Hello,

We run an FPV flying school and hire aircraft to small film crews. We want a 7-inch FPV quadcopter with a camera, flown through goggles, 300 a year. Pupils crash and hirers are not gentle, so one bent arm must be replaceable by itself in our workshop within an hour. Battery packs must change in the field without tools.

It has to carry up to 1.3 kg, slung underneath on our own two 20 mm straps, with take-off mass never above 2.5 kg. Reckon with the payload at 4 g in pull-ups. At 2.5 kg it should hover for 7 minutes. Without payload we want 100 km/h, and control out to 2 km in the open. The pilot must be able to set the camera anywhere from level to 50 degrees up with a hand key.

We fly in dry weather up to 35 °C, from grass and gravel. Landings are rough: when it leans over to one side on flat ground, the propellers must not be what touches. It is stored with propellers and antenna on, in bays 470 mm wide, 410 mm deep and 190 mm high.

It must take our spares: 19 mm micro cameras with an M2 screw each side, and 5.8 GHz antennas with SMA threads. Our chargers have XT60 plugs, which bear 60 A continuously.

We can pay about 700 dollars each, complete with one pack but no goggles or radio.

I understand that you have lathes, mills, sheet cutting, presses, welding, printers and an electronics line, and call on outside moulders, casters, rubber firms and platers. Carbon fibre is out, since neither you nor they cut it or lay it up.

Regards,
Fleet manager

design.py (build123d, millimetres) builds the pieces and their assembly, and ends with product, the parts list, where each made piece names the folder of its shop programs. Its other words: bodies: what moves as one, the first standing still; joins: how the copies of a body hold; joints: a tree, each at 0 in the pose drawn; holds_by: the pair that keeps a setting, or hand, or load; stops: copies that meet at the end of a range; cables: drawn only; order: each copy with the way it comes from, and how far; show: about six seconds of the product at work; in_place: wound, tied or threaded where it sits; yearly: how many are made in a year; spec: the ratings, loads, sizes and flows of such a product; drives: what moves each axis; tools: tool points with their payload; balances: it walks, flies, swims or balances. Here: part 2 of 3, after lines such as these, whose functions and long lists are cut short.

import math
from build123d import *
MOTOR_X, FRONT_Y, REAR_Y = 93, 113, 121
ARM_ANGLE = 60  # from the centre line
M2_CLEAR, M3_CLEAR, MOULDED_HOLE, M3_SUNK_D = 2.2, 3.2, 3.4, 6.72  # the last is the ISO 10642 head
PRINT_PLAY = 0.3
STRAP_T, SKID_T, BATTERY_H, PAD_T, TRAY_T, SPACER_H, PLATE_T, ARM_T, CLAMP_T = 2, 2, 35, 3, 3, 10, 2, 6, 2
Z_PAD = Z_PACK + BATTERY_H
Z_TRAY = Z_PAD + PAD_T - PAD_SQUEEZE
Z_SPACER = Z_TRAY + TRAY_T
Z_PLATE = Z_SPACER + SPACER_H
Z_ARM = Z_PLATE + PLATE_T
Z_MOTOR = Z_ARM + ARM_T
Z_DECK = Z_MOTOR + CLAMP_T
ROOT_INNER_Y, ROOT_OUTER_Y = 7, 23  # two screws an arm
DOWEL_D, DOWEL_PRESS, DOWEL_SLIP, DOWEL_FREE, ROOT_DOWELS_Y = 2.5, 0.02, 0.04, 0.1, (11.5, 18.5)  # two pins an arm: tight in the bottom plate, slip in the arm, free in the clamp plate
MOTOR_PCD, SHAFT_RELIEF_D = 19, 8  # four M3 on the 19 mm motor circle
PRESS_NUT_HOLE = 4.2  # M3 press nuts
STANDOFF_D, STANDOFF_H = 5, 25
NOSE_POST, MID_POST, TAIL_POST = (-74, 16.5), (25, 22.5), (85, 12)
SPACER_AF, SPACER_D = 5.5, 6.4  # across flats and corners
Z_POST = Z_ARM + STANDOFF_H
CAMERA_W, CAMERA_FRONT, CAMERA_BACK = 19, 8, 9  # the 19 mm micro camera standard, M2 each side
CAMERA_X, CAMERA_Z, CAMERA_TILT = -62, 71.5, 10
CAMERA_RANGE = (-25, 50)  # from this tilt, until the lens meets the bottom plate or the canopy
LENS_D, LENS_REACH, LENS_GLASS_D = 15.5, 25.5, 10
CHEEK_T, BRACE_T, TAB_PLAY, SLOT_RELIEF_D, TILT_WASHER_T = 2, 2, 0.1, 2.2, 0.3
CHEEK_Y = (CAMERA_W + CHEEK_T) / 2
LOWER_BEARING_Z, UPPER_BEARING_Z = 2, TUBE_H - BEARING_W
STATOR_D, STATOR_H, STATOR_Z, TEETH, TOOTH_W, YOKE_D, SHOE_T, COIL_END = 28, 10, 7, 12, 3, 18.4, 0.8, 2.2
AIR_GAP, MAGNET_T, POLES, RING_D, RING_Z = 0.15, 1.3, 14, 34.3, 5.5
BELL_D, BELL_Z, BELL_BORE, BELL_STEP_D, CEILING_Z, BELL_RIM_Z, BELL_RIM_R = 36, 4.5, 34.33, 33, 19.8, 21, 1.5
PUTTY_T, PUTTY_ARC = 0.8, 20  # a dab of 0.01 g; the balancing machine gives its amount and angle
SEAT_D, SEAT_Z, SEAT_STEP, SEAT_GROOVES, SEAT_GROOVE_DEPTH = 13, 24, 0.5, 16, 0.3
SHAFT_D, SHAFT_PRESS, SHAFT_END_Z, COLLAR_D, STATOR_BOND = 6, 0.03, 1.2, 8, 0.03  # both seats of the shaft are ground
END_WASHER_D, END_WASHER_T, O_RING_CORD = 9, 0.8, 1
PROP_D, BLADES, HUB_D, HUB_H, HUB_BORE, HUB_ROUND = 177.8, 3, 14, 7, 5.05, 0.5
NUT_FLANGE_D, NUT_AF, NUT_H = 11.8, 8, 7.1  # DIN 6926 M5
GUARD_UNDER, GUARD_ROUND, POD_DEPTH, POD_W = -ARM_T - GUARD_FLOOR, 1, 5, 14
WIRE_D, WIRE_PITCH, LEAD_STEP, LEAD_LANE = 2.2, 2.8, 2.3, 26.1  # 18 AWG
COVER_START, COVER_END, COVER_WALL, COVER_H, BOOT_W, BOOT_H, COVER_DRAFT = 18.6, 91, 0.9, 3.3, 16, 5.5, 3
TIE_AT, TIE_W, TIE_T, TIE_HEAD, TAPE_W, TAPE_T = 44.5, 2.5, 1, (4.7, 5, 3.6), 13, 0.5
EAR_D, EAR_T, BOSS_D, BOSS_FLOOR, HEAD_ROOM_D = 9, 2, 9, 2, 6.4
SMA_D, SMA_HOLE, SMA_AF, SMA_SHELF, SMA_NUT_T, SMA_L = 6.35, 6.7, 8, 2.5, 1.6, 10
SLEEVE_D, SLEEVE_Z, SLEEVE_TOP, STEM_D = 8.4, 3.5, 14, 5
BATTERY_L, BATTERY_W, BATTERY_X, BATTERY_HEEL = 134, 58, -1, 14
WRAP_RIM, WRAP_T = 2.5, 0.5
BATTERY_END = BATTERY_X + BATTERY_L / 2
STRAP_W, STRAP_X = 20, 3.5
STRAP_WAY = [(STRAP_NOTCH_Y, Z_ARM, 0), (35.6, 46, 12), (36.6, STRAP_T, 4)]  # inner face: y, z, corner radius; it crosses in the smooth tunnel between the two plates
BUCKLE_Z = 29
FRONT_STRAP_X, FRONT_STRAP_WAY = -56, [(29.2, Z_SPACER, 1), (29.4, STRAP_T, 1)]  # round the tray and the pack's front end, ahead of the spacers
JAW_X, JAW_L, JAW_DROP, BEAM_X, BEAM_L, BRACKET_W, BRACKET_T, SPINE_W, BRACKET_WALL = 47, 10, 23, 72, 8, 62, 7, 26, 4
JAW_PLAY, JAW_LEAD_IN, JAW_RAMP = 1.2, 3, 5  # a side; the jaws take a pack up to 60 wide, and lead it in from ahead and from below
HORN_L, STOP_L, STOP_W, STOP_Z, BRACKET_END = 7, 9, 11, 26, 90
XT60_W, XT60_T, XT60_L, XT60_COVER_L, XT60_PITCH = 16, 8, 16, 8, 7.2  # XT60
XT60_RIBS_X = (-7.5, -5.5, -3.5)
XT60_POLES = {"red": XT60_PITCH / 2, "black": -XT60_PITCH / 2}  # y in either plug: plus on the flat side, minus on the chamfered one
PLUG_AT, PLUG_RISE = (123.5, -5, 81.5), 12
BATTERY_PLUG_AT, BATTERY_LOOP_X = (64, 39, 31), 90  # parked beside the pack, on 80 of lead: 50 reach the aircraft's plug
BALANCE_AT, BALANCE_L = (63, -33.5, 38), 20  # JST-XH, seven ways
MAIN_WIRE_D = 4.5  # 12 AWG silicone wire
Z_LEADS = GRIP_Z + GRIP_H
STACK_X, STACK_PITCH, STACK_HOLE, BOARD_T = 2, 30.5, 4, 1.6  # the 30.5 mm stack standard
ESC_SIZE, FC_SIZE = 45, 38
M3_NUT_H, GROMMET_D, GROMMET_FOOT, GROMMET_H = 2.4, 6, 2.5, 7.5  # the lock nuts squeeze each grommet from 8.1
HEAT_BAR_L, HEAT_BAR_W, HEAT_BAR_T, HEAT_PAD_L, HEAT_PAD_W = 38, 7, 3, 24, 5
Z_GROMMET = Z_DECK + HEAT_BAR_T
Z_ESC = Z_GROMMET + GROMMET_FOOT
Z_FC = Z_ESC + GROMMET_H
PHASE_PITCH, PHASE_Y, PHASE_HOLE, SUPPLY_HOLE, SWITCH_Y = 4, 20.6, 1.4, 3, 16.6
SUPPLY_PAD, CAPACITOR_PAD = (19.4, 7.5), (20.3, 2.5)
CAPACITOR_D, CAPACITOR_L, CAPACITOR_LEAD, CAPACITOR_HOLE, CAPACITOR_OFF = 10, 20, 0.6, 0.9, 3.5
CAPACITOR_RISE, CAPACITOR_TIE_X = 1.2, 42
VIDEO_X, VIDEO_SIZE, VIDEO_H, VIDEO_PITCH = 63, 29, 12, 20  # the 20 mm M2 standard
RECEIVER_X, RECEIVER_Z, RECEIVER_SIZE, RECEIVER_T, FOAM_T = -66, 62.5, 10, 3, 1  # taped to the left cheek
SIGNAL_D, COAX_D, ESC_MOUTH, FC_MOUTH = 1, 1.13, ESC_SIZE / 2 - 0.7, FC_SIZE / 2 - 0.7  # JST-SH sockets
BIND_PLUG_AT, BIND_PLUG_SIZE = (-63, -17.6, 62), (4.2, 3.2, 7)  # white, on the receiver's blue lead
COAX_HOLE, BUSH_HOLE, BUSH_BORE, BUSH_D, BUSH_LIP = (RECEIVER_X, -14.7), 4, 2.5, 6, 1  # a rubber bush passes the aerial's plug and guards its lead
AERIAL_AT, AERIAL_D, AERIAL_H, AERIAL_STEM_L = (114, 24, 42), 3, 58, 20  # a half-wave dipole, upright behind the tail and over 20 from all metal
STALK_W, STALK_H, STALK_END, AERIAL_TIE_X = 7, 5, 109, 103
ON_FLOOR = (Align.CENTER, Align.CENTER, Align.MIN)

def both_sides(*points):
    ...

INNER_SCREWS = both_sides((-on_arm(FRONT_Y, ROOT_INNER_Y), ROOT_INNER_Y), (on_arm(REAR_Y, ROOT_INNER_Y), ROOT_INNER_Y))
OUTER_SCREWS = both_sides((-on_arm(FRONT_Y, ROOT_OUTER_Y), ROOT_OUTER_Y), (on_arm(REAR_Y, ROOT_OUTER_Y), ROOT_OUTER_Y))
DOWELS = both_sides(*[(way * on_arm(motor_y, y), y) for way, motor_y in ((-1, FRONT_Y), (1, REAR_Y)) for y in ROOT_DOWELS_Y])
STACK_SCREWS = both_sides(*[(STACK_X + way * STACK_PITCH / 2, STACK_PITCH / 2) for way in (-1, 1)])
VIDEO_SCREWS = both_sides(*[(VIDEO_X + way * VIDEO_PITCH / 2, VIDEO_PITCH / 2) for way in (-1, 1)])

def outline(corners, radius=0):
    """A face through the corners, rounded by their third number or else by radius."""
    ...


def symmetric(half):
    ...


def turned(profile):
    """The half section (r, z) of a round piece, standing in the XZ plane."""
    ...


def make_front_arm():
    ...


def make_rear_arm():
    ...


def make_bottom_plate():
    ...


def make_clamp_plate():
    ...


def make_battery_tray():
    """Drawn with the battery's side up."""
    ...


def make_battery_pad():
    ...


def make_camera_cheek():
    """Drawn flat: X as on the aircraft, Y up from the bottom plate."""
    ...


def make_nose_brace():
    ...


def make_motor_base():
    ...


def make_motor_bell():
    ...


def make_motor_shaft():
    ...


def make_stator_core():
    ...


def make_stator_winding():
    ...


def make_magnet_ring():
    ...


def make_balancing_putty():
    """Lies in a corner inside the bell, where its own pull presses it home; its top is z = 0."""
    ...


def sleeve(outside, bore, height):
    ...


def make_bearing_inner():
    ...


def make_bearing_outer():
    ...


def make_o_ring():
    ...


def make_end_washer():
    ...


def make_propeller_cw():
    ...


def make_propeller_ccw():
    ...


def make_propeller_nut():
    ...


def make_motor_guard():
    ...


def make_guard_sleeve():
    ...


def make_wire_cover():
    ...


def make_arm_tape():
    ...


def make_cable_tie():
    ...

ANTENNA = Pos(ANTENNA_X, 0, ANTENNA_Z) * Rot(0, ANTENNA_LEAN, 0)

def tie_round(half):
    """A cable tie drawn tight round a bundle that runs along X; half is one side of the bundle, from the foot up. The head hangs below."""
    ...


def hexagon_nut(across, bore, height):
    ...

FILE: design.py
# Battery

def make_battery_bracket():
    """Two jaws beside the pack, two stops behind it, two horns for its leads and a stalk for the receiver's aerial."""
    half, spine, w = BRACKET_W / 2, SPINE_W / 2, BRACKET_WALL
    inner, eye_x, under, foot = BATTERY_W / 2 + JAW_PLAY, OUTER_SCREWS[-1][0], Z_PLATE - BRACKET_T, Z_PLATE - JAW_DROP
    _, stalk_y, stem_z = AERIAL_AT
    with BuildPart() as part:
        with BuildSketch(Plane.XY.offset(under)):
            add(outline(symmetric([(eye_x - 5, ROOT_OUTER_Y + 5, 4), (eye_x + 5, ROOT_OUTER_Y + 5, 3), (JAW_X, spine + 2, 2), (BRACKET_END, spine + 3, 3)])))
        extrude(amount=BRACKET_T)
        with Locations(*[(x, y, Z_SPACER + PRINT_PLAY) for x, y in OUTER_SCREWS[2:]]):  # the spacers carry the tray, not the bracket
            Cylinder(SPACER_D / 2 + 1.5, SPACER_H - BRACKET_T, align=ON_FLOOR)
        with BuildSketch(Plane.YZ.offset(JAW_X)):
            jaw = [(spine, Z_PLATE, 0), (half - 3, Z_PLATE - 1, 6), (inner + w, under, 5), (inner + w, foot, 0), (inner + JAW_LEAD_IN, foot, 0), (inner, foot + JAW_RAMP, 0), (inner, under, 0)]
            add(outline([*jaw, *[(-y, z, r) for y, z, r in reversed(jaw)]]))
        extrude(amount=JAW_L)
        with BuildSketch(Plane.XY.offset(foot)):
            add(outline(symmetric([(JAW_X, inner + JAW_LEAD_IN), (JAW_X + JAW_RAMP, inner)])))
        extrude(amount=Z_TRAY - foot, mode=Mode.SUBTRACT)
        with BuildSketch(Plane.XY.offset(Z_PLATE)):
            add(outline(symmetric([(BEAM_X, half - 1, 1), (BEAM_X + BEAM_L + HORN_L, half, 1), (BEAM_X + BEAM_L + HORN_L, half - 3.5, 1), (BEAM_X + BEAM_L - 1, half - 5.5, 1), (BEAM_X + BEAM_L, spine, 0)])))
        extrude(amount=-5)
        with BuildSketch(Plane.XZ.offset(-(half - 2))):
            front = BATTERY_END + PRINT_PLAY
            stop = add(outline([(front, STOP_Z, 1), (front + STOP_L, STOP_Z + 2, 3), (front + STOP_L + 1, Z_PLATE - 2, 0), (BEAM_X + 1, Z_PLATE - 2, 0), (front, Z_PAD, 3)]))
        mirror(extrude(amount=STOP_W), Plane.XZ)
        with BuildSketch(Plane.XZ.offset(-stalk_y)):
            knee = STALK_END - AERIAL_STEM_L + 5
            add(outline([(BEAM_X, Z_PLATE - 1, 0), (BEAM_X, under, 0), (knee - 8, under, 3), (knee, stem_z, 0), (STALK_END, stem_z, 0), (STALK_END, stem_z + STALK_H, 1), (knee + 3, stem_z + STALK_H, 3), (knee - 7, Z_PLATE - 1, 3)]))
        extrude(amount=STALK_W / 2, both=True)
        with Locations(Pos(STALK_END, stalk_y, stem_z) * Rot(0, -90, 0)):
            Cylinder(AERIAL_D / 2, AERIAL_STEM_L, align=ON_FLOOR, mode=Mode.SUBTRACT)  # the aerial's stem lies in this groove
        with BuildSketch(Plane.XY.offset(Z_SPACER)):
            with Locations((VIDEO_X, 0)):
                RectangleRounded(VIDEO_PITCH + 6, VIDEO_PITCH + 5, 2.5)  # air and room for the video unit's screws
            with Locations((eye_x + 1, 0)):
                RectangleRounded(18, 2 * ROOT_OUTER_Y - 14, 3)
            with Locations(*OUTER_SCREWS[2:]):
                Circle(SPACER_D / 2 + PRINT_PLAY)
        extrude(amount=SPACER_H, mode=Mode.SUBTRACT)
        with Locations(*[Pos(x, y, Z_SPACER) * Rot(180, 0, 0) for x, y in both_sides(TAIL_POST)]):
            CounterBoreHole(MOULDED_HOLE / 2, HEAD_ROOM_D / 2, SPACER_H - 3)
    return part.part


def make_battery():
    with BuildPart() as part:
        Box(BATTERY_L, BATTERY_W, BATTERY_H, align=ON_FLOOR)
        fillet(part.edges().filter_by(Axis.Y).group_by(Axis.X)[-1].sort_by(Axis.Z)[0], BATTERY_HEEL)
        fillet([e for e in part.edges() if not (abs(e.center().Y) < 1 and 0 < e.center().X and e.center().Z < BATTERY_H / 2)], 1.5)
        with BuildSketch(Plane.YZ.offset(-BATTERY_L / 2)):
            with Locations((0, BATTERY_H / 2)):
                RectangleRounded(BATTERY_W - 2 * WRAP_RIM, BATTERY_H - 2 * WRAP_RIM, 1)
        extrude(amount=WRAP_T, mode=Mode.SUBTRACT)  # the shrink wrap ends in a rim round the end cap
    return part.part


def make_skid_plate():
    """Glued under the pack, it keeps stones off the cells."""
    with BuildPart() as part:
        with BuildSketch():
            RectangleRounded(BATTERY_L - 2, BATTERY_W - 2, 5)
        extrude(amount=SKID_T)
    return part.part


def strap_round(way):
    """A closed strap; way is its inner face on one side, from the top down."""
    with BuildPart() as part:
        with BuildSketch(Plane.YZ):
            tight = add(outline([*way, *[(-y, z, corner) for y, z, corner in reversed(way)]]))
            offset(amount=STRAP_T)
            add(tight, mode=Mode.SUBTRACT)
        extrude(amount=STRAP_W / 2, both=True)
        with Locations((0, way[-1][0] + STRAP_T, BUCKLE_Z)):
            Box(STRAP_W + 5, 3, 9)  # buckle, on the right flank
    return part.part


def make_strap():
    return strap_round(STRAP_WAY)


def make_front_strap():
    return strap_round(FRONT_STRAP_WAY)


def xt60_face(inset=0):
    y, z = XT60_W / 2 - inset, XT60_T / 2 - inset
    return outline([(-y, -z + 2.2, 0.5), (-y + 2.2, -z, 0.5), (y, -z, 0.5), (y, z, 0.5), (-y + 2.2, z, 0.5), (-y, z - 2.2, 0.5)])


def make_power_plug():
    """XT60 with pins; its mouth faces +X."""
    with BuildPart() as part:
        with BuildSketch(Plane.YZ):
            add(xt60_face())
        extrude(amount=XT60_L)
        with BuildSketch(Plane.YZ.offset(XT60_L / 2)):
            add(xt60_face(0.8))
            with Locations(*[(way * XT60_PITCH / 2, 0) for way in (-1, 1)]):
                Circle(3.5 / 2, mode=Mode.SUBTRACT)
        extrude(amount=XT60_L / 2, mode=Mode.SUBTRACT)
    return part.part


def make_plug_cover():
    with BuildPart() as part:
        for x, inset in ((0, 0.2), (-XT60_COVER_L, 1.2)):
            with BuildSketch(Plane.YZ.offset(x)):
                RectangleRounded(XT60_W - 2 * inset, XT60_T - 2 * inset, 2)
        loft()
        for x in XT60_RIBS_X:
            with BuildSketch(Plane.YZ.offset(x)):
                RectangleRounded(XT60_W + x / 5, XT60_T + x / 5, 2)
            extrude(amount=0.8)  # grip ribs
        with BuildSketch(Plane.YZ):
            with Locations(*[(way * XT60_PITCH / 2, 0) for way in (-1, 1)]):
                Circle(MAIN_WIRE_D / 2 + 0.05)
        extrude(amount=-XT60_COVER_L, mode=Mode.SUBTRACT)
    return part.part


def make_battery_plug():
    """XT60 with sockets; its nose faces +X."""
    with BuildPart() as part:
        with BuildSketch(Plane.YZ):
            add(xt60_face())
        extrude(amount=XT60_L / 2)
        with BuildSketch(Plane.YZ.offset(XT60_L / 2)):
            add(xt60_face(0.9))
            with Locations(*[(way * XT60_PITCH / 2, 0) for way in (-1, 1)]):
                Circle(3.5 / 2, mode=Mode.SUBTRACT)
        extrude(amount=XT60_L / 2 - 0.3)
    return part.part


def make_balance_plug():
    with BuildPart() as part:
        Box(4, 7.5, BALANCE_L)
        with Locations(*[(0, -2, 2.5 * k) for k in range(-3, 4)]):
            Box(1.5, 4, 1.5, mode=Mode.SUBTRACT)
    return part.part


# Electronics

def stack_board(size):
    with BuildSketch(mode=Mode.PRIVATE) as sketch:
        RectangleRounded(size, size, (size - STACK_PITCH) / 2)
        with GridLocations(STACK_PITCH, STACK_PITCH, 2, 2):
            Circle(STACK_HOLE / 2, mode=Mode.SUBTRACT)
    return sketch.sketch


def make_speed_controller():
    with BuildPart() as part:
        extrude(stack_board(ESC_SIZE), amount=BOARD_T)
        with Locations(*both_sides(CAPACITOR_PAD)):
            Hole(CAPACITOR_HOLE / 2)
        with Locations(*both_sides(SUPPLY_PAD)):
            Hole(SUPPLY_HOLE / 2)
        with GridLocations(PHASE_PITCH, 2 * PHASE_Y, 6, 2):
            Hole(PHASE_HOLE / 2)
    return part.part


def make_heat_bar():
    """Leads the heat of a row of switches into the clamp plate and on into the arms; its tapped ends are the nuts of two stack screws."""
    with BuildPart() as part:
        Box(HEAT_BAR_L, HEAT_BAR_W, HEAT_BAR_T, align=ON_FLOOR)
        with GridLocations(STACK_PITCH, 0, 2, 1):
            Hole(3 / 2)
    return part.part


def make_thermal_pad():
    """Fills the gap up to the board; the low switches sink into it."""
    with BuildPart() as part:
        Box(HEAT_PAD_L, HEAT_PAD_W, GROMMET_FOOT, align=ON_FLOOR)
    return part.part


def make_flight_controller():
    with BuildPart() as part:
        extrude(stack_board(FC_SIZE), amount=BOARD_T)
    return part.part


def make_grommet():
    r, neck = GROMMET_D / 2, STACK_HOLE / 2
    with BuildPart() as part:
        revolve(turned([(1.5, 0), (r, 0), (r, GROMMET_FOOT), (neck, GROMMET_FOOT), (neck, GROMMET_FOOT + BOARD_T), (r, GROMMET_FOOT + BOARD_T), (r - 0.3, GROMMET_H), (1.5, GROMMET_H)]), Axis.Z)
    return part.part


def make_capacitor():
    """Lies behind the speed controller, whose top face is z = 0, with its leads bent down into the board."""
    rise = CAPACITOR_RISE
    with BuildPart() as part:
        with Locations(Pos(CAPACITOR_OFF, 0, rise) * Rot(0, 90, 0)):
            Cylinder(CAPACITOR_D / 2, CAPACITOR_L, align=ON_FLOOR)
        fillet(part.edges().filter_by(GeomType.CIRCLE), 0.6)
        for _, y in both_sides(CAPACITOR_PAD):
            with BuildLine(Plane.XZ.offset(y)) as lead:
                FilletPolyline((0, -BOARD_T - 0.5), (0, rise), (CAPACITOR_OFF + 1, rise), radius=0.8)
            with BuildSketch(Plane.XY.offset(-BOARD_T - 0.5)):
                with Locations((0, -y)):
                    Circle(CAPACITOR_LEAD / 2)
            sweep(path=lead.line)
    return part.part


def make_capacitor_tie():
    """Binds the capacitor's far end between the two battery leads, so that it doesn't shake on its own leads."""
    r, side, lead = CAPACITOR_D / 2, SUPPLY_PAD[1], MAIN_WIRE_D / 2
    return tie_round([(r / 2, CAPACITOR_RISE - r, r / 2), (side + lead, 0.5, lead), (side + lead, 2 * lead - 0.4, lead), (r / 2, CAPACITOR_RISE + r, r / 2)])


def make_video_unit():
    with BuildPart() as part:
        with BuildSketch():
            RectangleRounded(VIDEO_SIZE, VIDEO_SIZE, 3)
        extrude(amount=VIDEO_H)
        with Locations((0, 0, VIDEO_H)):
            with GridLocations(0, 3, 1, 8):
                Box(VIDEO_SIZE - 10, 1.5, 4, mode=Mode.SUBTRACT)  # cooling grooves
        with GridLocations(VIDEO_PITCH, VIDEO_PITCH, 2, 2):
            Cylinder(2 / 2, 4, align=ON_FLOOR, mode=Mode.SUBTRACT)
    return part.part


def make_receiver():
    with BuildPart() as part:
        Box(RECEIVER_SIZE, RECEIVER_SIZE, RECEIVER_T, align=ON_FLOOR)
        fillet(part.edges().filter_by(Axis.Y), 0.8)
    return part.part


def make_receiver_tape():
    with BuildPart() as part:
        Box(RECEIVER_SIZE - 2, RECEIVER_SIZE - 2, FOAM_T, align=ON_FLOOR)
    return part.part


def make_bind_plug():
    with BuildPart() as part:
        Box(*BIND_PLUG_SIZE)
        chamfer(part.edges().filter_by(Axis.Z), 0.4)
    return part.part


def make_receiver_aerial():
    """A T: the dipole stands along Z, and its stem points to -X."""
    with BuildPart() as part:
        Cylinder(AERIAL_D / 2, AERIAL_H)
        fillet(part.edges().filter_by(GeomType.CIRCLE), 0.5)
        Box(2 * AERIAL_D, 1.5 * AERIAL_D, 3 * AERIAL_D)
        Cylinder(AERIAL_D / 2, AERIAL_STEM_L, rotation=(0, -90, 0), align=ON_FLOOR)
    return part.part


def make_aerial_bush():
    bore, neck, lip = BUSH_BORE / 2, BUSH_HOLE / 2, BUSH_D / 2
    with BuildPart() as part:
        revolve(turned([(bore, -BUSH_LIP), (lip, -BUSH_LIP, 0.6), (lip, 0), (neck, 0), (neck, PLATE_T), (lip, PLATE_T), (lip, PLATE_T + BUSH_LIP, 0.6), (bore, PLATE_T + BUSH_LIP)]), Axis.Z)
    return part.part


def make_aerial_tie():
    return tie_round([(AERIAL_D / 4, -AERIAL_D / 2, 0.5), (STALK_W / 2, 0, 0), (STALK_W / 2, STALK_H, 0)])


def make_camera():
    """Looks along -X; the pivot is the Y axis."""
    with BuildPart() as part:
        with BuildSketch(Plane.YZ.offset(-CAMERA_FRONT)):
            RectangleRounded(CAMERA_W, CAMERA_W, 2)
        extrude(amount=CAMERA_FRONT + CAMERA_BACK)
        ribs = [p for k in range(5) for p in ((CAMERA_FRONT + 2.4 * k, 7.2), (CAMERA_FRONT + 2.4 * k + 1.4, 7.2), (CAMERA_FRONT + 2.4 * k + 1.9, 6.3))]
        barrel = [(CAMERA_FRONT, 0), *ribs, (LENS_REACH - 5, 6.3), (LENS_REACH - 4.5, LENS_D / 2), (LENS_REACH, LENS_D / 2, 1), (LENS_REACH, LENS_GLASS_D / 2 + 0.8),
                  (LENS_REACH - 1, LENS_GLASS_D / 2), (LENS_REACH - 2, LENS_GLASS_D / 2), (LENS_REACH - 2, 0)]
        revolve(outline([(-x, *rest) for x, *rest in barrel]), Axis.X)
        with Locations(*[Pos(0, way * CAMERA_W / 2, 0) * Rot(-90 * way, 0, 0) for way in (-1, 1)]):
            Hole(2 / 2, 4)
    return part.part


def make_camera_lens():
    with BuildPart() as part:
        with BuildSketch():
            with BuildLine():
                Polyline((-LENS_REACH + 0.2, 0), (-LENS_REACH + 2, 0), (-LENS_REACH + 2, LENS_GLASS_D / 2), (-LENS_REACH + 1.4, LENS_GLASS_D / 2))
                TangentArc((-LENS_REACH + 0.2, 0), (-LENS_REACH + 1.4, LENS_GLASS_D / 2), tangent=(0, 1))
            make_face()
        revolve(axis=Axis.X)
    return part.part


# Standard parts: a screw's origin is under its head, and its shank points to -Z

def screw(d, length, head_d, head_h, key, dome):
    rim = [(head_d / 2, 0.25), (head_d * 0.44, head_h * 0.55), (head_d * 0.27, head_h)] if dome else [(head_d / 2, head_h, 0.25)]
    with BuildPart() as part:
        revolve(turned([(0, -length), (d / 2 - 0.3, -length), (d / 2, -length + 0.3), (d / 2, 0), (head_d / 2, 0), *rim, (0, head_h)]), Axis.Z)
        with BuildSketch(Plane.XY.offset(head_h)):
            RegularPolygon(key / 2, 6, major_radius=False)
        extrude(amount=-0.6 * head_h, mode=Mode.SUBTRACT)
    return part.part


def make_button_screw(length):
    return screw(3, length, 5.7, 1.65, 2, True)  # ISO 7380 M3


def make_flanged_screw(length):
    """ISO 7380-2 M3."""
    with BuildPart() as part:
        add(screw(3, length, 5.2, 1.65, 2, True))
        Cylinder(6.9 / 2, 0.6, align=ON_FLOOR)
    return part.part


def make_sunk_screw(length):
    """ISO 10642 M3; its origin is the top of the head."""
    with BuildPart() as part:
        revolve(turned([(0, -length), (1.2, -length), (1.5, -length + 0.3), (1.5, 1.5 - M3_SUNK_D / 2), (M3_SUNK_D / 2, 0), (0, 0)]), Axis.Z)
        with BuildSketch():
            RegularPolygon(1, 6, major_radius=False)
        extrude(amount=-1.2, mode=Mode.SUBTRACT)
    return part.part


def make_tilt_washer():
    return sleeve(5, M2_CLEAR, TILT_WASHER_T)  # nylon, M2


def make_small_screw(length):
    return screw(2, length, 3.8, 2, 1.5, False)  # ISO 4762 M2


def make_dowel():
    """ISO 2338."""
    with BuildPart() as part:
        Cylinder(DOWEL_D / 2, Z_DECK - Z_PLATE, align=ON_FLOOR)
        chamfer(part.edges().filter_by(GeomType.CIRCLE), DOWEL_D / 10)
    return part.part


def make_lock_nut():
    with BuildPart() as part:
        add(hexagon_nut(5.5, 3, M3_NUT_H))
        add(sleeve(5.2, 3, 4))
    return part.part


def make_press_nut():
    with BuildPart() as part:
        revolve(turned([(1.5, -0.9), (PRESS_NUT_HOLE / 2, -0.9), (PRESS_NUT_HOLE / 2, 0), (3.15, 0), (3.15, 1.5), (1.5, 1.5)]), Axis.Z)
    return part.part


def make_standoff():
    return sleeve(STANDOFF_D, 3, STANDOFF_H)


def make_spacer():
    with BuildPart() as part:
        Cylinder(0.59 * SPACER_AF, SPACER_H, align=ON_FLOOR)
        chamfer(part.edges().filter_by(GeomType.CIRCLE), 0.08 * SPACER_AF)  # turned ends, which cut the hexagon's corners
        with BuildSketch():
            RegularPolygon(SPACER_AF / 2, 6, major_radius=False, rotation=30)
        extrude(amount=SPACER_H, mode=Mode.INTERSECT)
        Hole(3 / 2)
    return part.part


# Places. Rotors: name, x, y, heading of the arm, hand (1 is anticlockwise), angle of one blade
ROTORS = [("front left", -MOTOR_X, -FRONT_Y, 180 + ARM_ANGLE, -1, 52), ("front right", -MOTOR_X, FRONT_Y, 180 - ARM_ANGLE, 1, -3),
          ("rear right", MOTOR_X, REAR_Y, ARM_ANGLE, -1, 0), ("rear left", MOTOR_X, -REAR_Y, -ARM_ANGLE, 1, 4)]
MOTORS = [Pos(x, y, Z_MOTOR) * Rot(0, 0, heading) for _, x, y, heading, _, _ in ROTORS]
BELLS = [Pos(x, y, Z_MOTOR) * Rot(0, 0, angle) for _, x, y, _, _, angle in ROTORS]
CAMERA = Pos(CAMERA_X, 0, CAMERA_Z) * Rot(0, CAMERA_TILT, 0)
PLUG = Pos(*PLUG_AT) * Rot(0, -PLUG_RISE, 0) * Rot(180, 0, 0)  # its flat side, plus, is on the left
BATTERY_PLUG = Pos(*BATTERY_PLUG_AT) * Rot(0, 0, 180) * Rot(90, 0, 0)
PIVOTS = [Pos(CAMERA_X, side * (CHEEK_Y + CHEEK_T / 2), CAMERA_Z) * Rot(-90 * side, 0, 0) for side in (-1, 1)]
RECEIVER = Pos(RECEIVER_X, -CHEEK_Y - CHEEK_T / 2, RECEIVER_Z) * Rot(90, 0, 0)
PUTTY_PLACES = [Rot(0, 0, 20) * Pos(0, 0, CEILING_Z), Rot(0, 0, 30) * Pos((BELL_BORE - BELL_STEP_D) / 2, 0, RING_Z) * Rot(0, 0, -PUTTY_ARC / 2)]  # under the ceiling, under the magnet ring
FLIP = Rot(180, 0, 0)


def up(z):
    return Pos(0, 0, z)


def copies(name, *numbers):
    return [f"{name}-{n}" for n in numbers]


def first(count, name):
    return copies(name, *range(1, count + 1))


def made(folder, material, finish):
    return {"folder": folder, "material": material, "finish": finish}


def bought(name, material, finish, grams, **more):
    return {"bought": name, "material": material, "finish": finish, "grams": grams, **more}


def standard(name):
    return {"bought": name, "finish": "blackened steel"}


def thread(d, pitch, start, end, male=False):
    return {"male": male, "d": d, "pitch": pitch, "from": list(start), "to": list(end)}


def cable(d, colour, way):
    """way: (point, direction) on the frame, or (point, direction, body)."""
    through = [[body[0] if body else "frame", [round(v, 2) for v in point], [round(v, 3) for v in Vector(heading).normalized()]] for point, heading, *body in way]
    return {"d": d, "finish": colour + " plastic", "through": through}


def at(place, x, y, z):
    return (place * Pos(x, y, z)).position


def along(place, x, y, z):
    return at(place, x, y, z) - place.position


AFT, FORE, UP, DOWN = (1, 0, 0), (-1, 0, 0), (0, 0, 1), (0, 0, -1)
Z_ESC_TOP, Z_FC_PLUG = Z_ESC + BOARD_T, Z_FC + BOARD_T + 1.5
VIDEO_FRONT, VIDEO_BACK, Z_VIDEO_TOP, BALANCE_TOP = VIDEO_X - 12, VIDEO_X + 12, Z_ARM + VIDEO_H, BALANCE_AT[2] + BALANCE_L / 2


def phase_lead(n, k):
    """Lead k (0 is the hindmost) of motor n: from the winding, under the wire cover, over the clamp plate to its pad."""
    motor, side, rear = MOTORS[n], math.copysign(1, ROTORS[n][2]), ROTORS[n][1] > 0
    lane, inward, low, on_board = (k - 1) * WIRE_PITCH * side, along(motor, *FORE), WIRE_D / 2 + 0.05, Z_ESC_TOP + WIRE_D / 2
    pad = lambda place, heading: ((STACK_X + place * PHASE_PITCH, side * PHASE_Y, on_board), heading)
    way = [(at(motor, -11.5, lane * 0.85, 3.6), along(motor, -1, 0, -0.25)), (at(motor, -26, lane, low), inward), (at(motor, -COVER_END, lane, low), inward)]
    if rear:  # one above the other, between standoff and canopy; the middle one turns in first
        level, place, rise = on_board - 0.3 + (1 - k) * LEAD_STEP, (1.5, 2.5, 0.5)[k], (0, 0, 0.9)[k]
        way += [(at(motor, -COVER_END - 13, lane, level - Z_MOTOR - 3), along(motor, -1, 0, 0.5)), ((MID_POST[0] + 6, side * LEAD_LANE, level), FORE),
                ((STACK_X + place * PHASE_PITCH + 9, side * LEAD_LANE, level + rise), (-1, 0, rise / 4)), pad(place, (-0.5, -side, 0))]
    else:  # side by side along the board's edge
        y = side * (PHASE_Y + (2 - k) * LEAD_STEP)
        way += [(at(motor, -COVER_END - 7.5, lane, 5), along(motor, -1, 0, 1.2)), ((-30, y, on_board), AFT), ((-12 + (2 - k), y, on_board), AFT), pad(-0.5 - k, (1, -side * 0.6 * (2 - k), 0))]
    return cable(WIRE_D, "black", way)


def receiver_wire(k, colour):
    """Wire k, counted from the top, from the receiver along the left cheek to the flight controller."""
    x, z, y = RECEIVER_X + RECEIVER_SIZE / 2, RECEIVER_Z + (1.5 - k) * 2, -(CHEEK_Y + CHEEK_T / 2 + FOAM_T + RECEIVER_T / 2)
    pin, swing = STACK_X + k - 1.5, FC_MOUTH + 3 + 0.95 * k
    return cable(SIGNAL_D, colour, [((x, y, z), AFT), ((x + 7, y, z), AFT), ((-41, y, Z_DECK + 5 - 1.2 * k), (1, 0, 0.5)), ((-18, 1.5 - swing, Z_FC_PLUG - 2.5), (1, -0.2, 0.25)),
                                    ((pin - 3.2 - k, -swing, Z_FC_PLUG), AFT), ((pin, -FC_MOUTH, Z_FC_PLUG), (0, 1, 0))])


def main_lead(colour):
    """Red runs on the left, from the board's plus pad, and black on the right."""
    pole = XT60_POLES[colour]
    pad_y, on_board = math.copysign(SUPPLY_PAD[1], -pole), Z_ESC_TOP + MAIN_WIRE_D / 2
    return cable(MAIN_WIRE_D, colour, [((STACK_X + SUPPLY_PAD[0], pad_y, on_board), AFT), ((46, pad_y, on_board), AFT), ((TAIL_POST[0] - 6, -pole, Z_LEADS), AFT), ((TAIL_POST[0] + 5, -pole, Z_LEADS), AFT),
                                       (at(PLUG, -XT60_COVER_L - 1, pole, 0), along(PLUG, 1, 0, 0)), (at(PLUG, 0, pole, 0), along(PLUG, 1, 0, 0))])


def battery_lead(colour):
    (x, y, z), bend = at(BATTERY_PLUG, 0, XT60_POLES[colour], 0), 15
    return cable(MAIN_WIRE_D, colour, [((BATTERY_END, -4, z), AFT), ((BATTERY_LOOP_X - bend, -4, z), AFT), ((BATTERY_LOOP_X, bend - 4, z), (0, 1, 0)), ((BATTERY_LOOP_X, y - bend, z), (0, 1, 0)),
                                       ((BATTERY_LOOP_X - bend, y, z), FORE), ((x, y, z), FORE)])

# Supply rails
# The flight controller adds up the four motors' currents and holds the sum to what plug and leads bear: 60 A for good, 120 A for 5 s, 180 A for 2 s. Hovering at 2.5 kg takes about 20 A.
# The pack has no protection board and the main lead no fuse, which would drop the aircraft; the flight controller warns at 21 V.
# Motors: one three-phase bridge each on the speed controller, three 18 AWG leads; the bridge brakes, and commutates by comparators on the back voltage, so there is no brake or encoder.
# Each bridge has shunts of its own, which hold its motor to 45 A and cut the gates at 50 A. The board loses about 10 W at 60 A and 30 W at 4 x 33 A; heat bars and arms lead that off at about 3 K a watt.
# Flight controller: battery voltage, 0.5 A behind a 1 A fuse, by the eight-way cable, which also carries four motor commands, current and telemetry.
# 9 V, 1 A, from the flight controller: video unit by six wires; the video unit feeds the camera by its own cable and the antenna by a coaxial one.
# 5 V, 1 A, from the flight controller: receiver by four wires, and the 3.3 V of processor, gyros, barometer and log memory. All converters bear 60 V or more. A TVS array guards the USB socket's data lines.
# USB, 5 V, 0.15 A: feeds only the 3.3 V regulator, which takes it or the 5 V rail through a diode each.
# Stop: the radio's arming switch, or loss of its signal, cuts all four drives through the receiver.
CABLES = [
    *[phase_lead(n, k) for n in range(4) for k in range(3)],
    *[lead(colour) for lead in (main_lead, battery_lead) for colour in XT60_POLES],
    *[receiver_wire(k, colour) for k, colour in enumerate(("#6b2a1a", "#a3121f", "#a8502a", "#7a4030"))],
    # flat eight-way cable between the boards
    cable(SIGNAL_D, "grey", [((STACK_X - ESC_MOUTH, 0, Z_ESC_TOP + 1.5), FORE), ((STACK_X - ESC_MOUTH - 4, 0, Z_FC - 1), UP), ((STACK_X - ESC_MOUTH, 0, Z_FC_PLUG), AFT), ((STACK_X - FC_MOUTH, 0, Z_FC_PLUG), AFT)]),
    # six wires to the video unit
    cable(2.2, "black", [((STACK_X + FC_MOUTH, 0, Z_FC_PLUG), AFT), ((VIDEO_FRONT - 9, 0, Z_FC_PLUG), AFT), ((VIDEO_FRONT, 0, Z_VIDEO_TOP + 3), DOWN), ((VIDEO_FRONT, 0, Z_VIDEO_TOP), DOWN)]),
    # camera to video unit; its bow over the stack is the slack for the whole tilt
    cable(1.5, "black", [(at(CAMERA, CAMERA_BACK, 0, 0), along(CAMERA, *AFT), "camera"), ((-32, 8, Z_FC - 1), (1, 0.1, 0.7)), ((-12, 9, Z_FC + 8), AFT), ((9, -9, Z_FC + 8), AFT), ((30, 10, Z_FC + 8), AFT),
                         ((VIDEO_FRONT, 11.5, Z_VIDEO_TOP + 4), DOWN), ((VIDEO_FRONT, 11.5, Z_VIDEO_TOP), DOWN)]),
    # the antenna's pigtail; its loop over the video unit lets the tail mount lie 30 behind or above its seat while the canopy goes on or off
    cable(COAX_D, "grey", [((VIDEO_BACK, 11.5, Z_VIDEO_TOP), UP), ((VIDEO_BACK - 8, 11, Z_POST - 2), (-1, -0.1, 0.3)), ((VIDEO_BACK - 18, 1, Z_POST + 1), (0, -1, 0)), ((VIDEO_BACK - 9, -9, Z_POST), AFT),
                           ((TAIL_POST[0] - 7, -3, Z_LEADS + 7), (1, 0.6, -0.2)), ((TAIL_POST[0] - 2, -0.3, Z_LEADS + 6.5), AFT), (at(ANTENNA, 0, 0, -SMA_SHELF - 7), along(ANTENNA, *UP))]),
    # the aerial's coaxial lead, down through the bottom plate and aft under it
    cable(COAX_D, "grey", [((*COAX_HOLE, RECEIVER_Z - RECEIVER_SIZE / 2), DOWN), ((*COAX_HOLE, Z_PLATE - BUSH_LIP), DOWN), ((COAX_HOLE[0] + 6, COAX_HOLE[1], Z_PLATE - 6), AFT), ((-30, -14, Z_PLATE - 4.5), AFT),
                           ((12, 13.5, Z_PLATE - 4), AFT), ((31, 14, Z_SPACER + 1.5), AFT), ((76, 14, Z_SPACER + 1.5), AFT),
                           ((AERIAL_AT[0] - AERIAL_STEM_L - 3, *AERIAL_AT[1:]), AFT), ((AERIAL_AT[0] - AERIAL_STEM_L, *AERIAL_AT[1:]), AFT)]),
    # the receiver's bind lead
    cable(COAX_D, "#1878b4", [(at(RECEIVER, 0, RECEIVER_SIZE / 2, FOAM_T + RECEIVER_T / 2), UP), ((RECEIVER_X - 1, -16.5, 75), (0, -0.2, 1)), ((RECEIVER_X + 2.8, -17.5, 78.8), AFT),
                              ((RECEIVER_X + 6.5, -17.5, 74.8), (-0.1, 0, -1)), ((*BIND_PLUG_AT[:2], BIND_PLUG_AT[2] + BIND_PLUG_SIZE[2] / 2), (-0.4, 0, -1))]),
    # the pack's flat balance lead
    cable(2, "black", [((BALANCE_AT[0] + 1, BALANCE_AT[1] + 13, Z_PAD), UP), ((BALANCE_AT[0] + 1, BALANCE_AT[1] + 13, BALANCE_TOP), UP), ((BALANCE_AT[0] + 0.5, BALANCE_AT[1] + 6.5, BALANCE_TOP + 6.5), (0, -1, 0)),
                       ((*BALANCE_AT[:2], BALANCE_TOP), DOWN)]),
]

LAMINATE = "phenolic laminate"
ARM_ALLOY, PLATE_ALLOY = "aluminium 7075-T6", "aluminium 6061-T6"
CARBON, NYLON = "#232325 plastic", "#1a1a1c plastic"
STATOR = "wound stator 2810, 12 teeth, 0.2 mm laminations, 6 turns a tooth in delta, 1300 KV, 25.2 V 33 A, for a brushless outrunner motor"
TIE = "cable tie 2.5 x 100, nylon, 80 N"
RECEIVER_UNIT = "radio control receiver 2.4 GHz, 5 V 0.1 A, sleeved, with bind lead"
CAMERA_UNIT, ANTENNA_UNIT = "FPV micro camera 19 mm, 1080p, 5 V 1 W", "mushroom antenna 5.8 GHz, SMA"
SOCKET_UNIT, PLUG_UNIT, PACK = "SMA bulkhead socket with nut, on a coaxial pigtail of 80", "XT60H plug with cover, 60 A", "LiPo battery pack 6S 22.2 V 3000 mAh 60C, with XT60 and balance leads"


def rotor_copies(n):
    hand = "Propeller CCW" if ROTORS[n - 1][4] > 0 else "Propeller CW"
    return [*[f"{name}-{n}" for name in ("Motor bell", "Magnet ring", "Motor shaft", "O-ring", "End washer", "End screw", "Propeller nut")],
            *copies("Bearing inner ring", 2 * n - 1, 2 * n), *copies("Balancing putty", 2 * n - 1, 2 * n), f"{hand}-{(n + 1) // 2}"]


def put(names, way=None, travel=40):
    return {"put": [names] if isinstance(names, str) else names, **({"from": list(way), "travel": travel} if way else {})}


def motor_steps(n):
    """Builds motor n, and screws it to its arm through its guard before the next is begun."""
    one, four = lambda name: f"{name}-{n}", lambda name: copies(name, *range(4 * n - 3, 4 * n + 1))
    bearing = lambda k: [f"Bearing outer ring-{k}", f"Bearing inner ring-{k}"]
    inward = along(BELLS[n - 1] * PUTTY_PLACES[0] * Rot(0, 0, PUTTY_ARC / 2), -5, 0, 0)
    balance = [{"put": [f"Balancing putty-{2 * n - 1}"], "path": [[round(v, 2) for v in inward], [0, 0, -25]]}, put(f"Balancing putty-{2 * n}", DOWN, 10)]  # on the balancing machine, in two planes, to 0.03 g mm (G2.5)
    rotor = {"group": f"rotor {n}", "steps": [put(one("Motor bell")), put(one("Magnet ring"), DOWN, 20), put(one("Motor shaft"), DOWN), *balance]}
    # The shaft enters the upper bearing while the lower seat is still open, so a tube anvil reaches the inner ring through the land.
    # The lower bearing follows under a mandrel that bears on both its rings, with the base gripped by its flange and the stud backed: no force goes through the balls.
    return [{"group": f"motor {n}", "steps": [put(one("Motor base")), put(bearing(2 * n), UP, 15), put([one("Stator core"), one("Stator winding")], UP, 25), rotor, put(f"@rotor {n}", UP),
                                              put(bearing(2 * n - 1), DOWN, 15), put(one("O-ring"), DOWN, 10), put(one("End washer"), DOWN, 10), put(one("End screw"), DOWN, 15)]},
            {"group": f"guard {n}", "steps": [put(one("Motor guard")), put(four("Guard sleeve"), DOWN, 25)]},
            put(f"@motor {n}", UP), put(f"@guard {n}", DOWN), put(four("Motor screw"), DOWN)]


product = {
    "name": "FPV camera quadcopter, 7 inch",
    "yearly": 300,
    "pieces": {
        "Bottom plate": made("bottom_plate", PLATE_ALLOY, "black anodised"),
        "Clamp plate": made("clamp_plate", PLATE_ALLOY, "black anodised"),
        "Front arm": made("front_arm", ARM_ALLOY, "black anodised"),
        "Rear arm": made("rear_arm", ARM_ALLOY, "black anodised"),
        "Battery tray": made("battery_tray", LAMINATE, CARBON),
        "Camera cheek": made("camera_cheek", LAMINATE, CARBON),
        "Nose brace": made("nose_brace", LAMINATE, CARBON),
        "Skid plate": made("skid_plate", LAMINATE, CARBON),
        "Battery pad": made("battery_pad", "foam", "black rubber"),  # non-slip closed-cell EPDM sponge
        "Canopy": made("canopy", "PA6-GF30", "#2e2e30 plastic"),
        "Tail mount": made("tail_mount", "PA12", NYLON),
        "Lead grip": made("lead_grip", "PA12", NYLON),
        "Battery bracket": made("battery_bracket", "PA12", "#b3161e plastic"),
        "Motor guard": made("motor_guard", "TPU", NYLON),
        "Wire cover": made("wire_cover", "PA6", NYLON),
        "Motor base": made("motor_base", "aluminium 7075-T6", "black anodised"),
        "Motor bell": made("motor_bell", "aluminium 7075-T6", "black anodised"),
        "Motor shaft": made("motor_shaft", "titanium grade 2", "titanium"),
        "Heat bar": made("heat_bar", PLATE_ALLOY, "aluminium"),
        "Speed controller": made("speed_controller", "FR4", "black plastic"),
        "Flight controller": made("flight_controller", "FR4", "black plastic"),
        "Propeller CW": bought("propeller 7 x 4 inch, three blades, clockwise, bore 5, balanced", "PC", "#1e96e6 plastic", 7.5),
        "Propeller CCW": bought("propeller 7 x 4 inch, three blades, anticlockwise, bore 5, balanced", "PC", "#1e96e6 plastic", 7.5),
        "Stator core": bought(STATOR, "electrical steel", "#2f6f66 paint", 18),
        "Stator winding": bought(STATOR, "copper", "copper", 11),
        "Magnet ring": bought("rotor ring 2810 with 14 N52H arc magnets, for a brushless outrunner motor", "steel", "nickel", 21),
        "Balancing putty": bought("two-part epoxy balancing putty", "resin", "#2f6fb0 plastic", 0.01),
        "Bearing outer ring": {"bought": "BEARING 686"},
        "Bearing inner ring": {"bought": "BEARING 686"},
        "O-ring": {"bought": "ORING 6x1"},
        "End washer": bought("large washer M3, DIN 9021", "brass", "brass", 0.4),
        "End screw": standard("ISO7380 M3x6"),
        "Propeller nut": bought("flanged nylon-insert lock nut M5, DIN 6926", "steel", "#3c3c42 chrome", 2.3, threads=[thread(5, 0.8, (0, 0, 0), (0, 0, NUT_H))]),
        "Motor screw": bought("flanged button head screw M3 x 12, ISO 7380-2", "steel", "blackened steel", 0.8, threads=[thread(3, 0.5, (0, 0, 0), (0, 0, -12), True)]),
        "Guard sleeve": bought("aluminium round spacer M3 x 2, plain, outside 4.5", "aluminium", "black anodised", 0.05),
        "Dowel": {"bought": "ISO2338 2.5x10"},
        "Arm screw": standard("ISO7380 M3x12"),
        "Root screw": standard("ISO7380 M3x14"),
        "Tray screw": standard("ISO10642 M3x8"),
        "Stack screw": standard("ISO7380 M3x25"),
        "Standoff screw": standard("ISO7380 M3x12"),
        "Bracket screw": standard("ISO7380 M3x12"),
        "Nose screw": standard("ISO7380 M3x12"),
        "Canopy screw": standard("ISO7380 M3x12"),
        "Tail screw": standard("ISO7380 M3x16"),
        "Camera screw": standard("ISO4762 M2x5"),
        "Tilt washer": {"bought": "NYLON M2", "finish": "black plastic"},
        "Video screw": standard("ISO4762 M2x5"),
        "Press nut": {"bought": "CLINCH M3"},
        "Lock nut": {"bought": "ISO10511 M3"},
        "Standoff": bought("aluminium round spacer M3 x 25, threaded, outside 5", "aluminium", "black anodised", 0.9, threads=[thread(3, 0.5, (0, 0, 0), (0, 0, STANDOFF_H))]),
        "Spacer": bought("hexagon standoff M3 x 10, female-female, 5.5 across flats, brass", "brass", "black paint", 1.76, threads=[thread(3, 0.5, (0, 0, 0), (0, 0, SPACER_H))]),
        "Thermal pad": bought("soft thermal gap pad 24 x 5 x 2.5, 6 W/mK, insulating", "silicone", "grey rubber", 0.9),
        "Grommet": bought("silicone damping grommet M3 for a 4 mm hole", "silicone", "#b3161e plastic", 0.15),
        "Aerial bush": bought("rubber cable grommet for a 4 mm hole in a 2 mm panel, bore 2.5", "rubber", "black rubber", 0.07),
        "Capacitor": bought("electrolytic capacitor 680 uF 35 V, low ESR, 10 x 20", "aluminium", "black plastic", 2.5),
        "Cable tie": bought(TIE, "PA6", NYLON, 0.2, flexible=True),
        "Capacitor tie": bought(TIE, "PA6", NYLON, 0.2, flexible=True),
        "Lead tie": bought(TIE, "PA6", NYLON, 0.2, flexible=True),
        "Aerial tie": bought(TIE, "PA6", NYLON, 0.2, flexible=True),
        "Arm tape": bought("cloth harness tape, 13 wide", "fabric", "#222224 fabric", 0.3),
        "Camera": bought(CAMERA_UNIT, "aluminium", "black paint", 8, threads=[thread(2, 0.4, (0, s * CAMERA_W / 2, 0), (0, s * (CAMERA_W / 2 - 4), 0)) for s in (-1, 1)]),
        "Camera lens": bought(CAMERA_UNIT, "glass", "#15181f glass", 0.3),
        "Video unit": bought("digital video transmitter 5.8 GHz, 1080p, 9 V 6 W", "aluminium", "grey anodised", 20,
                             threads=[thread(2, 0.4, (x - VIDEO_X, y, 0), (x - VIDEO_X, y, 4)) for x, y in VIDEO_SCREWS]),
        "Receiver": bought(RECEIVER_UNIT, "FR4", "black plastic", 1),
        "Bind plug": bought(RECEIVER_UNIT, "PA6", "white plastic", 0.1),
        "Receiver tape": bought("double-sided foam tape, 1 thick", "foam", "grey foam", 0.1),
        "Receiver aerial": bought("T dipole antenna 2.4 GHz, 58 across, on a coaxial lead of 200", "PVC", "black plastic", 1.8),
        "Antenna": bought(ANTENNA_UNIT, "PC", "#202023 plastic", 6, threads=[thread(SMA_D, 0.706, (0, 0, SLEEVE_Z - 1), (0, 0, SMA_L - SMA_SHELF))]),
        "Antenna cap": bought(ANTENNA_UNIT, "PC", "#202023 plastic", 2.5),
        "Antenna radiator": bought(ANTENNA_UNIT, "FR4", "copper", 2),
        "Antenna socket": bought(SOCKET_UNIT, "brass", "gold", 3, threads=[thread(SMA_D, 0.706, (0, 0, -SMA_SHELF), (0, 0, SMA_L - SMA_SHELF), True)]),
        "Antenna washer": bought("internal-tooth lock washer 1/4, for SMA", "steel", "blackened steel", 0.15),
        "Antenna nut": bought("SMA nut 1/4-36, 8 across flats", "brass", "blackened steel", 0.3, threads=[thread(SMA_D, 0.706, (0, 0, 0), (0, 0, SMA_NUT_T))]),
        "Power plug": bought(PLUG_UNIT, "PA6", "#f2a63a plastic", 3.5),
        "Plug cover": bought(PLUG_UNIT, "PA6", "#3a3633 plastic", 0.6),
        "Battery": bought(PACK, "lithium polymer", "#b4b6ba plastic", 425),
        "Battery plug": bought(PACK, "PA6", "#f2a63a plastic", 4),
        "Balance plug": bought(PACK, "PA6", "white plastic", 0.6),
        "Strap": bought("hook-and-loop battery strap 20 x 330, with buckle", "fabric", "#1c1c20 fabric", 7, flexible=True),
        "Front strap": bought("hook-and-loop battery strap 20 x 250, with buckle", "fabric", "#1c1c20 fabric", 6, flexible=True),
    },
    "bodies": {"frame": ["Bottom plate-1"], **{f"{r[0]} rotor": rotor_copies(n) for n, r in enumerate(ROTORS, 1)}, "camera": ["Camera-1", "Camera lens-1", *first(2, "Camera screw")]},
    "joins": [
        *[[nut, "Clamp plate-1", "press"] for nut in first(4, "Press nut")], *[[pin, "Bottom plate-1", "press"] for pin in first(8, "Dowel")],
        *[[f"Guard sleeve-{k}", f"Motor guard-{(k + 3) // 4}", "press"] for k in range(1, 17)], *[[f"Balancing putty-{k}", f"Motor bell-{(k + 1) // 2}", "glue"] for k in range(1, 9)],
        *[[f"Thermal pad-{n}", f"Heat bar-{n}", "glue"] for n in (1, 2)],
        # the outer rings are pressed in; the shaft is only a push fit in the inner rings, so that a rotor draws out by hand
        *[[f"{ring}-{k}", f"{seat}-{(k + 1) // 2}", "press"] for k in range(1, 9) for ring, seat in (("Bearing outer ring", "Motor base"), ("Bearing inner ring", "Motor shaft"))],
        *[[f"{a}-{n}", f"{b}-{n}", how] for n in range(1, 5) for a, b, how in (("Stator core", "Motor base", "glue"), ("Magnet ring", "Motor bell", "glue"), ("Motor shaft", "Motor bell", "press"),
                                                                               ("Arm tape", "Wire cover", "glue"))],
        *[[f"End screw-{n}", f"Motor shaft-{n}", "glue"] for n in range(1, 5)], *[[screw, "Camera-1", "glue"] for screw in first(2, "Camera screw")],
        *[[f"Motor screw-{k}", f"Motor base-{(k + 3) // 4}", "glue"] for k in range(1, 17)],
        *[[f"{band}-{n}", arm_copy, how] for n, arm_copy in enumerate(first(2, "Front arm") + first(2, "Rear arm"), 1) for band, how in (("Cable tie", "tie"), ("Arm tape", "glue"))],
        ["Battery pad-1", "Battery tray-1", "glue"], ["Skid plate-1", "Battery-1", "glue"], ["Receiver tape-1", "Camera cheek-1", "glue"], ["Receiver-1", "Receiver tape-1", "glue"],
        ["Aerial tie-1", "Battery bracket-1", "tie"], ["Aerial tie-1", "Receiver aerial-1", "tie"], ["Lead tie-1", "Lead grip-1", "tie"],
        ["Capacitor-1", "Speed controller-1", "solder"], ["Capacitor tie-1", "Capacitor-1", "tie"],
    ],
    "joints": [
        *[{"name": name, "type": "hinge", "on": "frame", "moves": f"{name} rotor", "at": [x, y, Z_MOTOR], "axis": [0, 0, 1]} for name, x, y, *_ in ROTORS],
        {"name": "camera tilt", "type": "hinge", "on": "frame", "moves": "camera", "at": [CAMERA_X, 0, CAMERA_Z], "axis": [0, 1, 0], "range": list(CAMERA_RANGE),
         "holds_by": ["Camera cheek-1", "Camera-1"]},
    ],
    "stops": [{"joint": "camera tilt", "at": end, "between": ["Camera-1", stop]} for end, stop in zip(CAMERA_RANGE, ("Bottom plate-1", "Canopy-1"))],
    # 1300 rpm/V: 0.24 N m at 33 A, 0.33 N m at the 45 A limit, 28,860 rpm unloaded at 22.2 V
    "drives": [{"joint": r[0], "by": [f"Stator core-{n}", f"Magnet ring-{n}"], "rated": 0.24, "peak": 0.33, "speed": 28860 * 6} for n, r in enumerate(ROTORS, 1)],
    "tools": [{"on": "Battery tray-1", "at": [0, 0, Z_SPACER], "payload_kg": 1.3}],
    "balances": True,  # it flies
    "cables": CABLES,
    "order": [
        put("Bottom plate-1"), put(first(8, "Dowel"), UP, 15), put("Aerial bush-1", UP, 10),
        put(copies("Standoff", 1, 2), UP), put(copies("Standoff screw", 1, 2), DOWN, 15),
        put("Video unit-1", UP), put(first(4, "Video screw"), DOWN, 15),
        {"group": "deck", "steps": [put("Clamp plate-1"), put(first(4, "Press nut"), UP, 10), put(first(2, "Heat bar"), UP, 10), put(first(4, "Stack screw"), DOWN), put(first(2, "Thermal pad"), UP, 10),
                                    put(copies("Standoff", 3, 4), UP), put(copies("Standoff screw", 3, 4), DOWN, 15)]},
        *[put(arm_copy, UP) for arm_copy in first(2, "Front arm") + first(2, "Rear arm")], put("@deck", UP), put(first(4, "Arm screw"), DOWN, 20),  # the dowels hold arms and deck until then
        *[step for n in range(1, 5) for step in (put(f"Spacer-{n}", DOWN, 20), put(f"Root screw-{n}", UP, 20))],
        put("Battery bracket-1", DOWN), *[step for n in (1, 2) for step in (put(f"Standoff-{n + 4}", UP), put(f"Bracket screw-{n}", DOWN, 25))],
        put("Battery tray-1", DOWN), put(first(4, "Tray screw"), DOWN),
        *[step for n in range(1, 5) for step in motor_steps(n)],
        put(first(4, "Wire cover"), UP, 30), {"put": first(4, "Cable tie"), "in_place": "tied"}, {"put": first(4, "Arm tape"), "in_place": "wound"},
        {"group": "power board", "steps": [put("Speed controller-1"), put("Capacitor-1", UP, 15), {"put": ["Capacitor tie-1"], "in_place": "tied"},
                                           put(copies("Grommet", 1, 2, 3, 4), UP, 15)]},
        # board, leads and plug are soldered and tested on the bench, and come down together into the open saddle
        put("Lead grip-1", UP, 30), put("@power board", UP), put(["Power plug-1", "Plug cover-1"], UP), {"put": ["Lead tie-1"], "in_place": "tied"},
        {"group": "control board", "steps": [put("Flight controller-1"), put(copies("Grommet", 5, 6, 7, 8), UP, 15)]}, put("@control board", UP), put(first(4, "Lock nut"), UP, 15),
        {"group": "camera cage", "steps": [put(["Camera-1", "Camera lens-1"]), put("Camera cheek-1", (0, -1, 0), 10), put("Camera cheek-2", (0, 1, 0), 10),
                                           *[put(f"{name}-{n}", (0, side, 0), 10) for n, side in ((1, -1), (2, 1)) for name in ("Tilt washer", "Camera screw")],
                                           put("Receiver tape-1", (0, -1, 0), 10), put(["Receiver-1", "Bind plug-1"], (0, -1, 0), 10)]},
        put("@camera cage", UP), put("Nose brace-1", UP, 20),  # the cheeks' tabs stand dry in plate and brace, and the nose screws trap them
        put("Receiver aerial-1", AFT, 25), {"put": ["Aerial tie-1"], "in_place": "tied"},
        # the pigtail is plugged on to the open video unit now; the mount hangs behind the tail on it, and the canopy's notch is open aft for the lead
        {"group": "tail", "steps": [put("Tail mount-1"), put("Antenna socket-1", along(ANTENNA, *DOWN), 20), *[put(name, along(ANTENNA, *UP), 15) for name in ("Antenna washer-1", "Antenna nut-1")]]},
        {"put": ["Canopy-1"], "path": [[-8, 0, 7], [0, 0, 110]]},  # the skirts hook under the rear arms
        put(first(2, "Nose screw") + first(2, "Canopy screw"), UP),
        put("@tail", UP, 25), put(first(2, "Tail screw"), UP, 25), put(["Antenna-1", "Antenna cap-1", "Antenna radiator-1"], along(ANTENNA, *UP), 15),
        put("Battery pad-1", DOWN, 45), {"group": "pack", "steps": [put(["Battery-1", "Battery plug-1", "Balance plug-1"]), put("Skid plate-1", DOWN, 20)]},
        put("@pack", DOWN, 50), {"put": ["Strap-1", "Front strap-1"], "in_place": "threaded"},
        put(first(2, "Propeller CW") + first(2, "Propeller CCW"), UP, 20), put(first(4, "Propeller nut"), UP, 15),
    ],
    "show": [
        {"move": {"camera tilt": 25}, "seconds": 1},
        {"move": {r[0]: r[4] * 360 for r in ROTORS}, "seconds": 1.5},
        {"move": {r[0]: r[4] * 2880 for r in ROTORS}, "seconds": 3, "steady": True},
        {"move": {"camera tilt": 0}, "seconds": 0.8},
    ],
    "spec": {
        "grams": 1290,
        "volts": 22.2,
        "mates": [["Motor base-1", f"PCD {MOTOR_PCD}"], ["Speed controller-1", f"holes {STACK_PITCH}"], ["Flight controller-1", f"holes {STACK_PITCH}"]],
        "loads": [{"on": f"Motor base-{n}", "newtons": 25, "way": [0, 0, 1]} for n in (1, 4)]
                 + [{"on": "Battery tray-1", "newtons": 52, "way": [0, 0, -1], "at": [0, 0, Z_SPACER]}],  # the payload at 4 g
    },
}


if __name__ == "__main__":
    front_arm, rear_arm, cheek, guard, cover, tape, tie = make_front_arm(), make_rear_arm(), make_camera_cheek(), make_motor_guard(), make_wire_cover(), make_arm_tape(), make_cable_tie()
    base, bell, shaft, core, winding, magnets = make_motor_base(), make_motor_bell(), make_motor_shaft(), make_stator_core(), make_stator_winding(), make_magnet_ring()
    inner, outer, o_ring, washer = make_bearing_inner(), make_bearing_outer(), make_o_ring(), make_end_washer()
    cw, ccw, propeller_nut = make_propeller_cw(), make_propeller_ccw(), make_propeller_nut()
    standoff, spacer, press_nut, dowel, lock_nut, grommet = make_standoff(), make_spacer(), make_press_nut(), make_dowel(), make_lock_nut(), make_grommet()
    heat_bar, thermal_pad, putty = make_heat_bar(), make_thermal_pad(), make_balancing_putty()
    m3 = {length: make_button_screw(length) for length in (6, 12, 14, 16, 25)}
    small_screw, sunk_screw, motor_screw, guard_sleeve, tilt_washer = make_small_screw(5), make_sunk_screw(8), make_flanged_screw(12), make_guard_sleeve(), make_tilt_washer()
    assembly = Compound(children=[
        up(Z_PLATE) * make_bottom_plate(),  # Bottom plate-1
        up(Z_MOTOR) * make_clamp_plate(),  # Clamp plate-1
        MOTORS[0] * up(-ARM_T / 2) * front_arm,  # Front arm-1
        MOTORS[1] * up(-ARM_T / 2) * FLIP * front_arm,  # Front arm-2
        MOTORS[2] * up(-ARM_T / 2) * rear_arm,  # Rear arm-1
        MOTORS[3] * up(-ARM_T / 2) * FLIP * rear_arm,  # Rear arm-2
        *[Pos(x, y, Z_DECK) * press_nut for x, y in INNER_SCREWS],  # Press nut
        *[Pos(x, y, Z_PLATE) * dowel for x, y in DOWELS],  # Dowel
        *[Pos(x, y, Z_PLATE) * FLIP * m3[12] for x, y in INNER_SCREWS],  # Arm screw
        *[Pos(x, y, Z_DECK) * m3[14] for x, y in OUTER_SCREWS],  # Root screw
        *[Pos(x, y, Z_TRAY) * FLIP * sunk_screw for x, y in OUTER_SCREWS],  # Tray screw
        *[Pos(x, y, Z_SPACER) * spacer for x, y in OUTER_SCREWS],  # Spacer
        up(Z_SPACER) * FLIP * make_battery_tray(),  # Battery tray-1
        up(Z_TRAY - PAD_T) * make_battery_pad(),  # Battery pad-1
        Location() * make_battery_bracket(),  # Battery bracket-1
        *[Pos(x, y, z) * standoff for post, z in ((NOSE_POST, Z_ARM), (MID_POST, Z_DECK), (TAIL_POST, Z_ARM)) for x, y in both_sides(post)],  # Standoff
        *[Pos(x, y, z) * FLIP * m3[12] for post, z in ((NOSE_POST, Z_PLATE), (MID_POST, Z_MOTOR)) for x, y in both_sides(post)],  # Standoff screw
        *[Pos(x, y, Z_PLATE - 3) * FLIP * m3[12] for x, y in both_sides(TAIL_POST)],  # Bracket screw
        *[Pos(0, side * CHEEK_Y, Z_ARM) * Rot(90, 0, 0) * cheek for side in (-1, 1)],  # Camera cheek
        up(Z_POST) * make_nose_brace(),  # Nose brace-1
        CAMERA * make_camera(),  # Camera-1
        CAMERA * make_camera_lens(),  # Camera lens-1
        *[pivot * tilt_washer for pivot in PIVOTS],  # Tilt washer
        *[pivot * up(TILT_WASHER_T) * small_screw for pivot in PIVOTS],  # Camera screw
        *[m * guard for m in MOTORS],  # Motor guard
        *[m * cover for m in MOTORS],  # Wire cover
        *[m * Pos(-TIE_AT, 0) * tie for m in MOTORS],  # Cable tie
        *[m * Pos(TAPE_W / 2 - COVER_END, 0) * tape for m in MOTORS],  # Arm tape
        *[m * base for m in MOTORS],  # Motor base
        *[m * hole * up(GUARD_UNDER) * FLIP * motor_screw for m in MOTORS for hole in PolarLocations(MOTOR_PCD / 2, 4, 45)],  # Motor screw
        *[m * hole * up(GUARD_UNDER) * guard_sleeve for m in MOTORS for hole in PolarLocations(MOTOR_PCD / 2, 4, 45)],  # Guard sleeve
        *[m * up(STATOR_Z) * core for m in MOTORS],  # Stator core
        *[m * up(STATOR_Z) * winding for m in MOTORS],  # Stator winding
        *[m * up(z) * outer for m in MOTORS for z in (LOWER_BEARING_Z, UPPER_BEARING_Z)],  # Bearing outer ring
        *[b * up(z) * inner for b in BELLS for z in (LOWER_BEARING_Z, UPPER_BEARING_Z)],  # Bearing inner ring
        *[b * bell for b in BELLS],  # Motor bell
        *[b * magnets for b in BELLS],  # Magnet ring
        *[b * place * putty for b in BELLS for place in PUTTY_PLACES],  # Balancing putty
        *[b * shaft for b in BELLS],  # Motor shaft
        *[b * up((SHAFT_END_Z + LOWER_BEARING_Z) / 2) * o_ring for b in BELLS],  # O-ring
        *[b * up(SHAFT_END_Z - END_WASHER_T) * washer for b in BELLS],  # End washer
        *[b * up(SHAFT_END_Z - END_WASHER_T) * FLIP * m3[6] for b in BELLS],  # End screw
        *[b * up(SEAT_Z) * cw for b in BELLS[0::2]],  # Propeller CW
        *[b * up(SEAT_Z) * ccw for b in BELLS[1::2]],  # Propeller CCW
        *[b * up(SEAT_Z + HUB_H) * propeller_nut for b in BELLS],  # Propeller nut
        *[Pos(x, y, Z_MOTOR) * FLIP * m3[25] for x, y in STACK_SCREWS],  # Stack screw
        *[Pos(STACK_X, side * STACK_PITCH / 2, Z_DECK) * heat_bar for side in (-1, 1)],  # Heat bar
        *[Pos(STACK_X, side * (SWITCH_Y - 0.4), Z_GROMMET) * thermal_pad for side in (-1, 1)],  # Thermal pad
        *[Pos(x, y, Z_GROMMET + level * GROMMET_H) * grommet for level in (0, 1) for x, y in STACK_SCREWS],  # Grommet
        *[Pos(x, y, Z_GROMMET + 2 * GROMMET_H) * lock_nut for x, y in STACK_SCREWS],  # Lock nut
        Pos(STACK_X, 0, Z_ESC) * make_speed_controller(),  # Speed controller-1
        Pos(STACK_X, 0, Z_FC) * make_flight_controller(),  # Flight controller-1
        Pos(STACK_X + CAPACITOR_PAD[0], 0, Z_ESC + BOARD_T) * make_capacitor(),  # Capacitor-1
        Pos(CAPACITOR_TIE_X, 0, Z_ESC + BOARD_T) * make_capacitor_tie(),  # Capacitor tie-1
        Pos(VIDEO_X, 0, Z_ARM) * make_video_unit(),  # Video unit-1
        *[Pos(x, y, Z_PLATE) * FLIP * small_screw for x, y in VIDEO_SCREWS],  # Video screw
        RECEIVER * make_receiver_tape(),  # Receiver tape-1
        RECEIVER * up(FOAM_T) * make_receiver(),  # Receiver-1
        Pos(*BIND_PLUG_AT) * make_bind_plug(),  # Bind plug-1
